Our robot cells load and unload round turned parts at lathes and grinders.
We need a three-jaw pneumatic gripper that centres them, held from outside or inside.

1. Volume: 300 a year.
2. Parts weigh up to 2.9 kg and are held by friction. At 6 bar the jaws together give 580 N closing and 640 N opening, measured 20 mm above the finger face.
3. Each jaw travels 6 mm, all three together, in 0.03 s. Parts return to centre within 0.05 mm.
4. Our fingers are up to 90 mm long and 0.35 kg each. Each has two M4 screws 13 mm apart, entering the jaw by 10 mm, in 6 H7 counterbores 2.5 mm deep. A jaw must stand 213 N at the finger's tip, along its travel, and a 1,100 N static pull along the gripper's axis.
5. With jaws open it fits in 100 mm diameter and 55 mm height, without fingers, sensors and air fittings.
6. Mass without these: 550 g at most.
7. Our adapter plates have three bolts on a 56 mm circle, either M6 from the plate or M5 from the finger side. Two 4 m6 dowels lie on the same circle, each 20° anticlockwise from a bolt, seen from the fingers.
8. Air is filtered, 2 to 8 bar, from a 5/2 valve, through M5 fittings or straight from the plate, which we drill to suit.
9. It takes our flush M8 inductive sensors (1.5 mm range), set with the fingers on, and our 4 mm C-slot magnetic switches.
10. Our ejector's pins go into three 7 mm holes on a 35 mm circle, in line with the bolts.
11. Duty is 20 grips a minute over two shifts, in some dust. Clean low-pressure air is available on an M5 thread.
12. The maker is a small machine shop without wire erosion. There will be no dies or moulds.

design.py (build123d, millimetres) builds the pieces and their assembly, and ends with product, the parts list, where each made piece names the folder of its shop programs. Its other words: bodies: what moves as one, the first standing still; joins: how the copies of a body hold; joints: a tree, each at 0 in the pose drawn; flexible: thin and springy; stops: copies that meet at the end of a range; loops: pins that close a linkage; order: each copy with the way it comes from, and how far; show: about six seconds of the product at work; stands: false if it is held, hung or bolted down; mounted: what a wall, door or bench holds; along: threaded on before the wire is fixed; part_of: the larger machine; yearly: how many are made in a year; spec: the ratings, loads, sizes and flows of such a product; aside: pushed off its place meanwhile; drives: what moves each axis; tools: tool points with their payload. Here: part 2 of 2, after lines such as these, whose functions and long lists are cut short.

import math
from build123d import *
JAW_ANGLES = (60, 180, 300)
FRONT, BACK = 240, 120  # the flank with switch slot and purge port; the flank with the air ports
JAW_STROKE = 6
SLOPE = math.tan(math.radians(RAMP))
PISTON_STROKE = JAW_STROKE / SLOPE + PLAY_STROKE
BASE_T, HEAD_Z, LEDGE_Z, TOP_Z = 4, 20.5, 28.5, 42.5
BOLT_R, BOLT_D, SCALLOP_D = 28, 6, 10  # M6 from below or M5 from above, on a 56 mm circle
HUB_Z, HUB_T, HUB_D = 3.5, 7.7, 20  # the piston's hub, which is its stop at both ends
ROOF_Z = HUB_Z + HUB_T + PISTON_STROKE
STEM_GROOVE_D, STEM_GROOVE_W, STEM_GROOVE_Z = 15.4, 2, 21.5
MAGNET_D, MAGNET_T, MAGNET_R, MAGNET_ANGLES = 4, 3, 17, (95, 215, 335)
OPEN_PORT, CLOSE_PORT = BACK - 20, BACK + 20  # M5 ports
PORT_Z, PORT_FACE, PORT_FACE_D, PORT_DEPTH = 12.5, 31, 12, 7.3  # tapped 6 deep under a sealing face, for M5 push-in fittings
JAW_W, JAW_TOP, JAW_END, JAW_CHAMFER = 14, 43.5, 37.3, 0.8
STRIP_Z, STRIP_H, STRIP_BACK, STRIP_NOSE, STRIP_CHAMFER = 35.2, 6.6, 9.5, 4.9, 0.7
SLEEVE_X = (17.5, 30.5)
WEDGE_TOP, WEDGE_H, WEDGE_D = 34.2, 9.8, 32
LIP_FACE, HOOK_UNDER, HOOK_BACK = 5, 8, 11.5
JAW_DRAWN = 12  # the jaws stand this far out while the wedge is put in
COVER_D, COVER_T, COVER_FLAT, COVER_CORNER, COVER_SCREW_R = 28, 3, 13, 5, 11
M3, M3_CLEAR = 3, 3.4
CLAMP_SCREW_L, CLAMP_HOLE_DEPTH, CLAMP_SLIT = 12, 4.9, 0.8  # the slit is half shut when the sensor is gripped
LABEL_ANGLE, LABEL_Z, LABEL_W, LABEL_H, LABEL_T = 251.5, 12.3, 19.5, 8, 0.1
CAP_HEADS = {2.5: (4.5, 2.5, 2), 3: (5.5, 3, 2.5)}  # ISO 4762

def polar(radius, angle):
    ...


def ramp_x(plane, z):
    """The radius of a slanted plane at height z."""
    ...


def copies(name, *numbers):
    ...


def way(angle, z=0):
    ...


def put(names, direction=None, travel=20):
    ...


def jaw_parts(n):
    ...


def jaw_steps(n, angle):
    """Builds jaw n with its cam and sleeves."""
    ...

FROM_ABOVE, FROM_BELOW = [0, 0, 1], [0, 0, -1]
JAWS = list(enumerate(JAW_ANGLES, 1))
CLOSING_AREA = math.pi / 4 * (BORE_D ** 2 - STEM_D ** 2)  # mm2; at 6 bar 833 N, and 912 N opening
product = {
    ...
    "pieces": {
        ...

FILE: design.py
        "Clamp screw": {"bought": f"ISO4762 M3x{CLAMP_SCREW_L}", "finish": "zinc steel"},
        "Purge plug": {"bought": "ISO4026 M5x5", "finish": "zinc steel"},
        "Label": {"bought": "self-adhesive polyester label film 20 x 8", "material": "PET", "finish": "light grey plastic", "grams": 0.02},
    },
    "bodies": {
        "housing": ["Body-1"],
        "piston": ["Piston-1", "Piston seal-1", "Pilot seal-1", "Piston pin-1", "Piston screw-1", "Wedge hook-1", *copies("Magnet", 1, 2, 3)],
        **{f"jaw {n}": jaw_parts(n) for n, _ in JAWS},
    },
    "joins": [
        ["Piston pin-1", "Piston-1", "glue"],
        *[[magnet, "Piston-1", "glue"] for magnet in copies("Magnet", 1, 2, 3)],
        *[[sleeve, f"Base jaw-{n}", "press"] for n, _ in JAWS for sleeve in copies("Centring sleeve", 2 * n - 1, 2 * n)],
        *[[f"Spindle pin-{n}", f"Base jaw-{n}", "press"] for n, _ in JAWS],
        ["Label-1", "Body-1", "glue"],
    ],
    "joints": [
        {"name": "piston", "type": "slide", "on": "housing", "moves": "piston", "at": [0, 0, STEM_GROOVE_Z], "axis": [0, 0, 1], "range": [0, PISTON_STROKE]},
        *[{"name": f"jaw {n}", "type": "slide", "on": "housing", "moves": f"jaw {n}", "at": [*polar(sum(SLEEVE_X) / 2, a), STRIP_Z], "axis": way(a),
           "range": [0, PISTON_STROKE * SLOPE]} for n, a in JAWS],
    ],
    "stops": [{"joint": "piston", "at": 0, "between": ["Piston-1", "Base cover-1"]}, {"joint": "piston", "at": PISTON_STROKE, "between": ["Piston-1", "Body-1"]}],
    # each hook runs in its jaw's slanted T-slot
    "loops": [{"type": "slot", "between": [f"jaw {n}", "piston"], "at": [*polar(ramp_x((HOOK_UNDER + HOOK_BACK) / 2, WEDGE_TOP - 3), a), WEDGE_TOP - 3],
               "axis": way(a + 90), "along": way(a, -1 / SLOPE)} for n, a in JAWS],
    "drives": [{"joint": "piston", "by": ["Body-1", "Piston-1"], "rated": round(0.6 * CLOSING_AREA), "peak": round(0.8 * CLOSING_AREA), "speed": 272, "brake": False}],  # closing, at 6 and 8 bar
    # the part hangs by friction between the fingers of all three jaws; its weight is put on one
    "tools": [{"on": "Base jaw-1", "at": [0, 0, JAW_TOP + 20], "payload_kg": 2.9}],
    "order": [
        put(["Body-1"]),
        put(["Stem seal-1"], FROM_BELOW, 25),
        *[put(copies("Guide strip", 2 * n - 1, 2 * n), way(a), 30) for n, a in JAWS],
        *[put([f"Inner strip screw-{k}", f"Outer strip screw-{k}"], way(a + turn)) for n, a in JAWS for k, turn in ((2 * n - 1, 90), (2 * n, -90))],
        *[step for n, a in JAWS for step in (jaw_steps(n, a), put([f"@jaw {n}"], way(a), 36))],
        # the jaws wait on their strips, drawn out; they are pushed onto the hooks' tips, and the wedge draws them shut as it goes home
        {**put(["Wedge hook-1"], FROM_ABOVE, 40), "aside": {name: [*polar(JAW_DRAWN, a), 0] for n, a in JAWS for name in jaw_parts(n)}},
        {"group": "piston unit", "steps": [put(["Piston-1"]), put(["Piston pin-1", *copies("Magnet", 1, 2, 3)], FROM_ABOVE, 10), put(["Piston seal-1", "Pilot seal-1"], FROM_ABOVE, 10)]},
        put(["@piston unit"], FROM_BELOW),
        put(["Piston screw-1"], FROM_BELOW),
        {"group": "base", "steps": [put(["Base cover-1"]), put(copies("Direct port screw", 1, 2), FROM_BELOW, 10), put(["Base gasket-1"], FROM_ABOVE, 10)]},
        put(["@base"], FROM_BELOW, 10),
        put(copies("Base screw", *range(1, 7)), FROM_BELOW),
        put(["Centre cover-1"], FROM_ABOVE, 10),
        put(copies("Cover screw", 1, 2, 3), FROM_ABOVE),
        put(["Purge plug-1"], way(FRONT), 10),
        *[step for n, a in JAWS for step in (put(copies("Sensor clamp", n), way(a), 15), put(copies("Clamp screw", 2 * n - 1, 2 * n), way(a)))],
        put(["Label-1"], way(LABEL_ANGLE), 10),
    ],
    "show": [{"move": {"piston": PISTON_STROKE}, "seconds": 1.5}, {"move": {"piston": PISTON_STROKE / 3}, "seconds": 1.5},
             {"move": {"piston": PISTON_STROKE}, "seconds": 1.5}, {"move": {"piston": 0}, "seconds": 1.5}],
    "spec": {
        "grams": 430,
        "size": [None, None, TOP_Z + COVER_T + CAP_HEADS[M3][1]],
        "mates": [["Body-1", "M6"], ["Body-1", "M5"], ["Body-1", f"PCD {2 * BOLT_R}"], ["Base jaw-1", "M4"]],
        "work": [{"drive": "piston", "by": "fluid", "out": "jaw 1", "travel": JAW_STROKE, "newtons": 580, "rated": round(0.6 * CLOSING_AREA)}],  # the three jaws' force, put on one
        # highest pressure; a third of the opening force at the tip of the longest finger; the static load along the axis
        "loads": [{"in": "Body-1", "bar": 8},
                  *[{"on": f"Base jaw-{n}", "newtons": 213, "way": way(a + 180), "at": [*polar(sum(SLEEVE_X) / 2, a), JAW_TOP + 90]} for n, a in JAWS],
                  {"on": "Base jaw-1", "newtons": 1100, "way": FROM_ABOVE, "at": [*polar(sum(SLEEVE_X) / 2, JAW_ANGLES[0]), JAW_TOP]}],
        "flows": [{"of": "air", "bar": 6, "in": [*polar(PORT_FACE - 1, port), PORT_Z], "out": [*polar(MAGNET_R, 0), z], "bore": 2}
                  for port, z in ((OPEN_PORT, HUB_Z + 1), (CLOSE_PORT, ROOF_Z - 3))],
    },
}
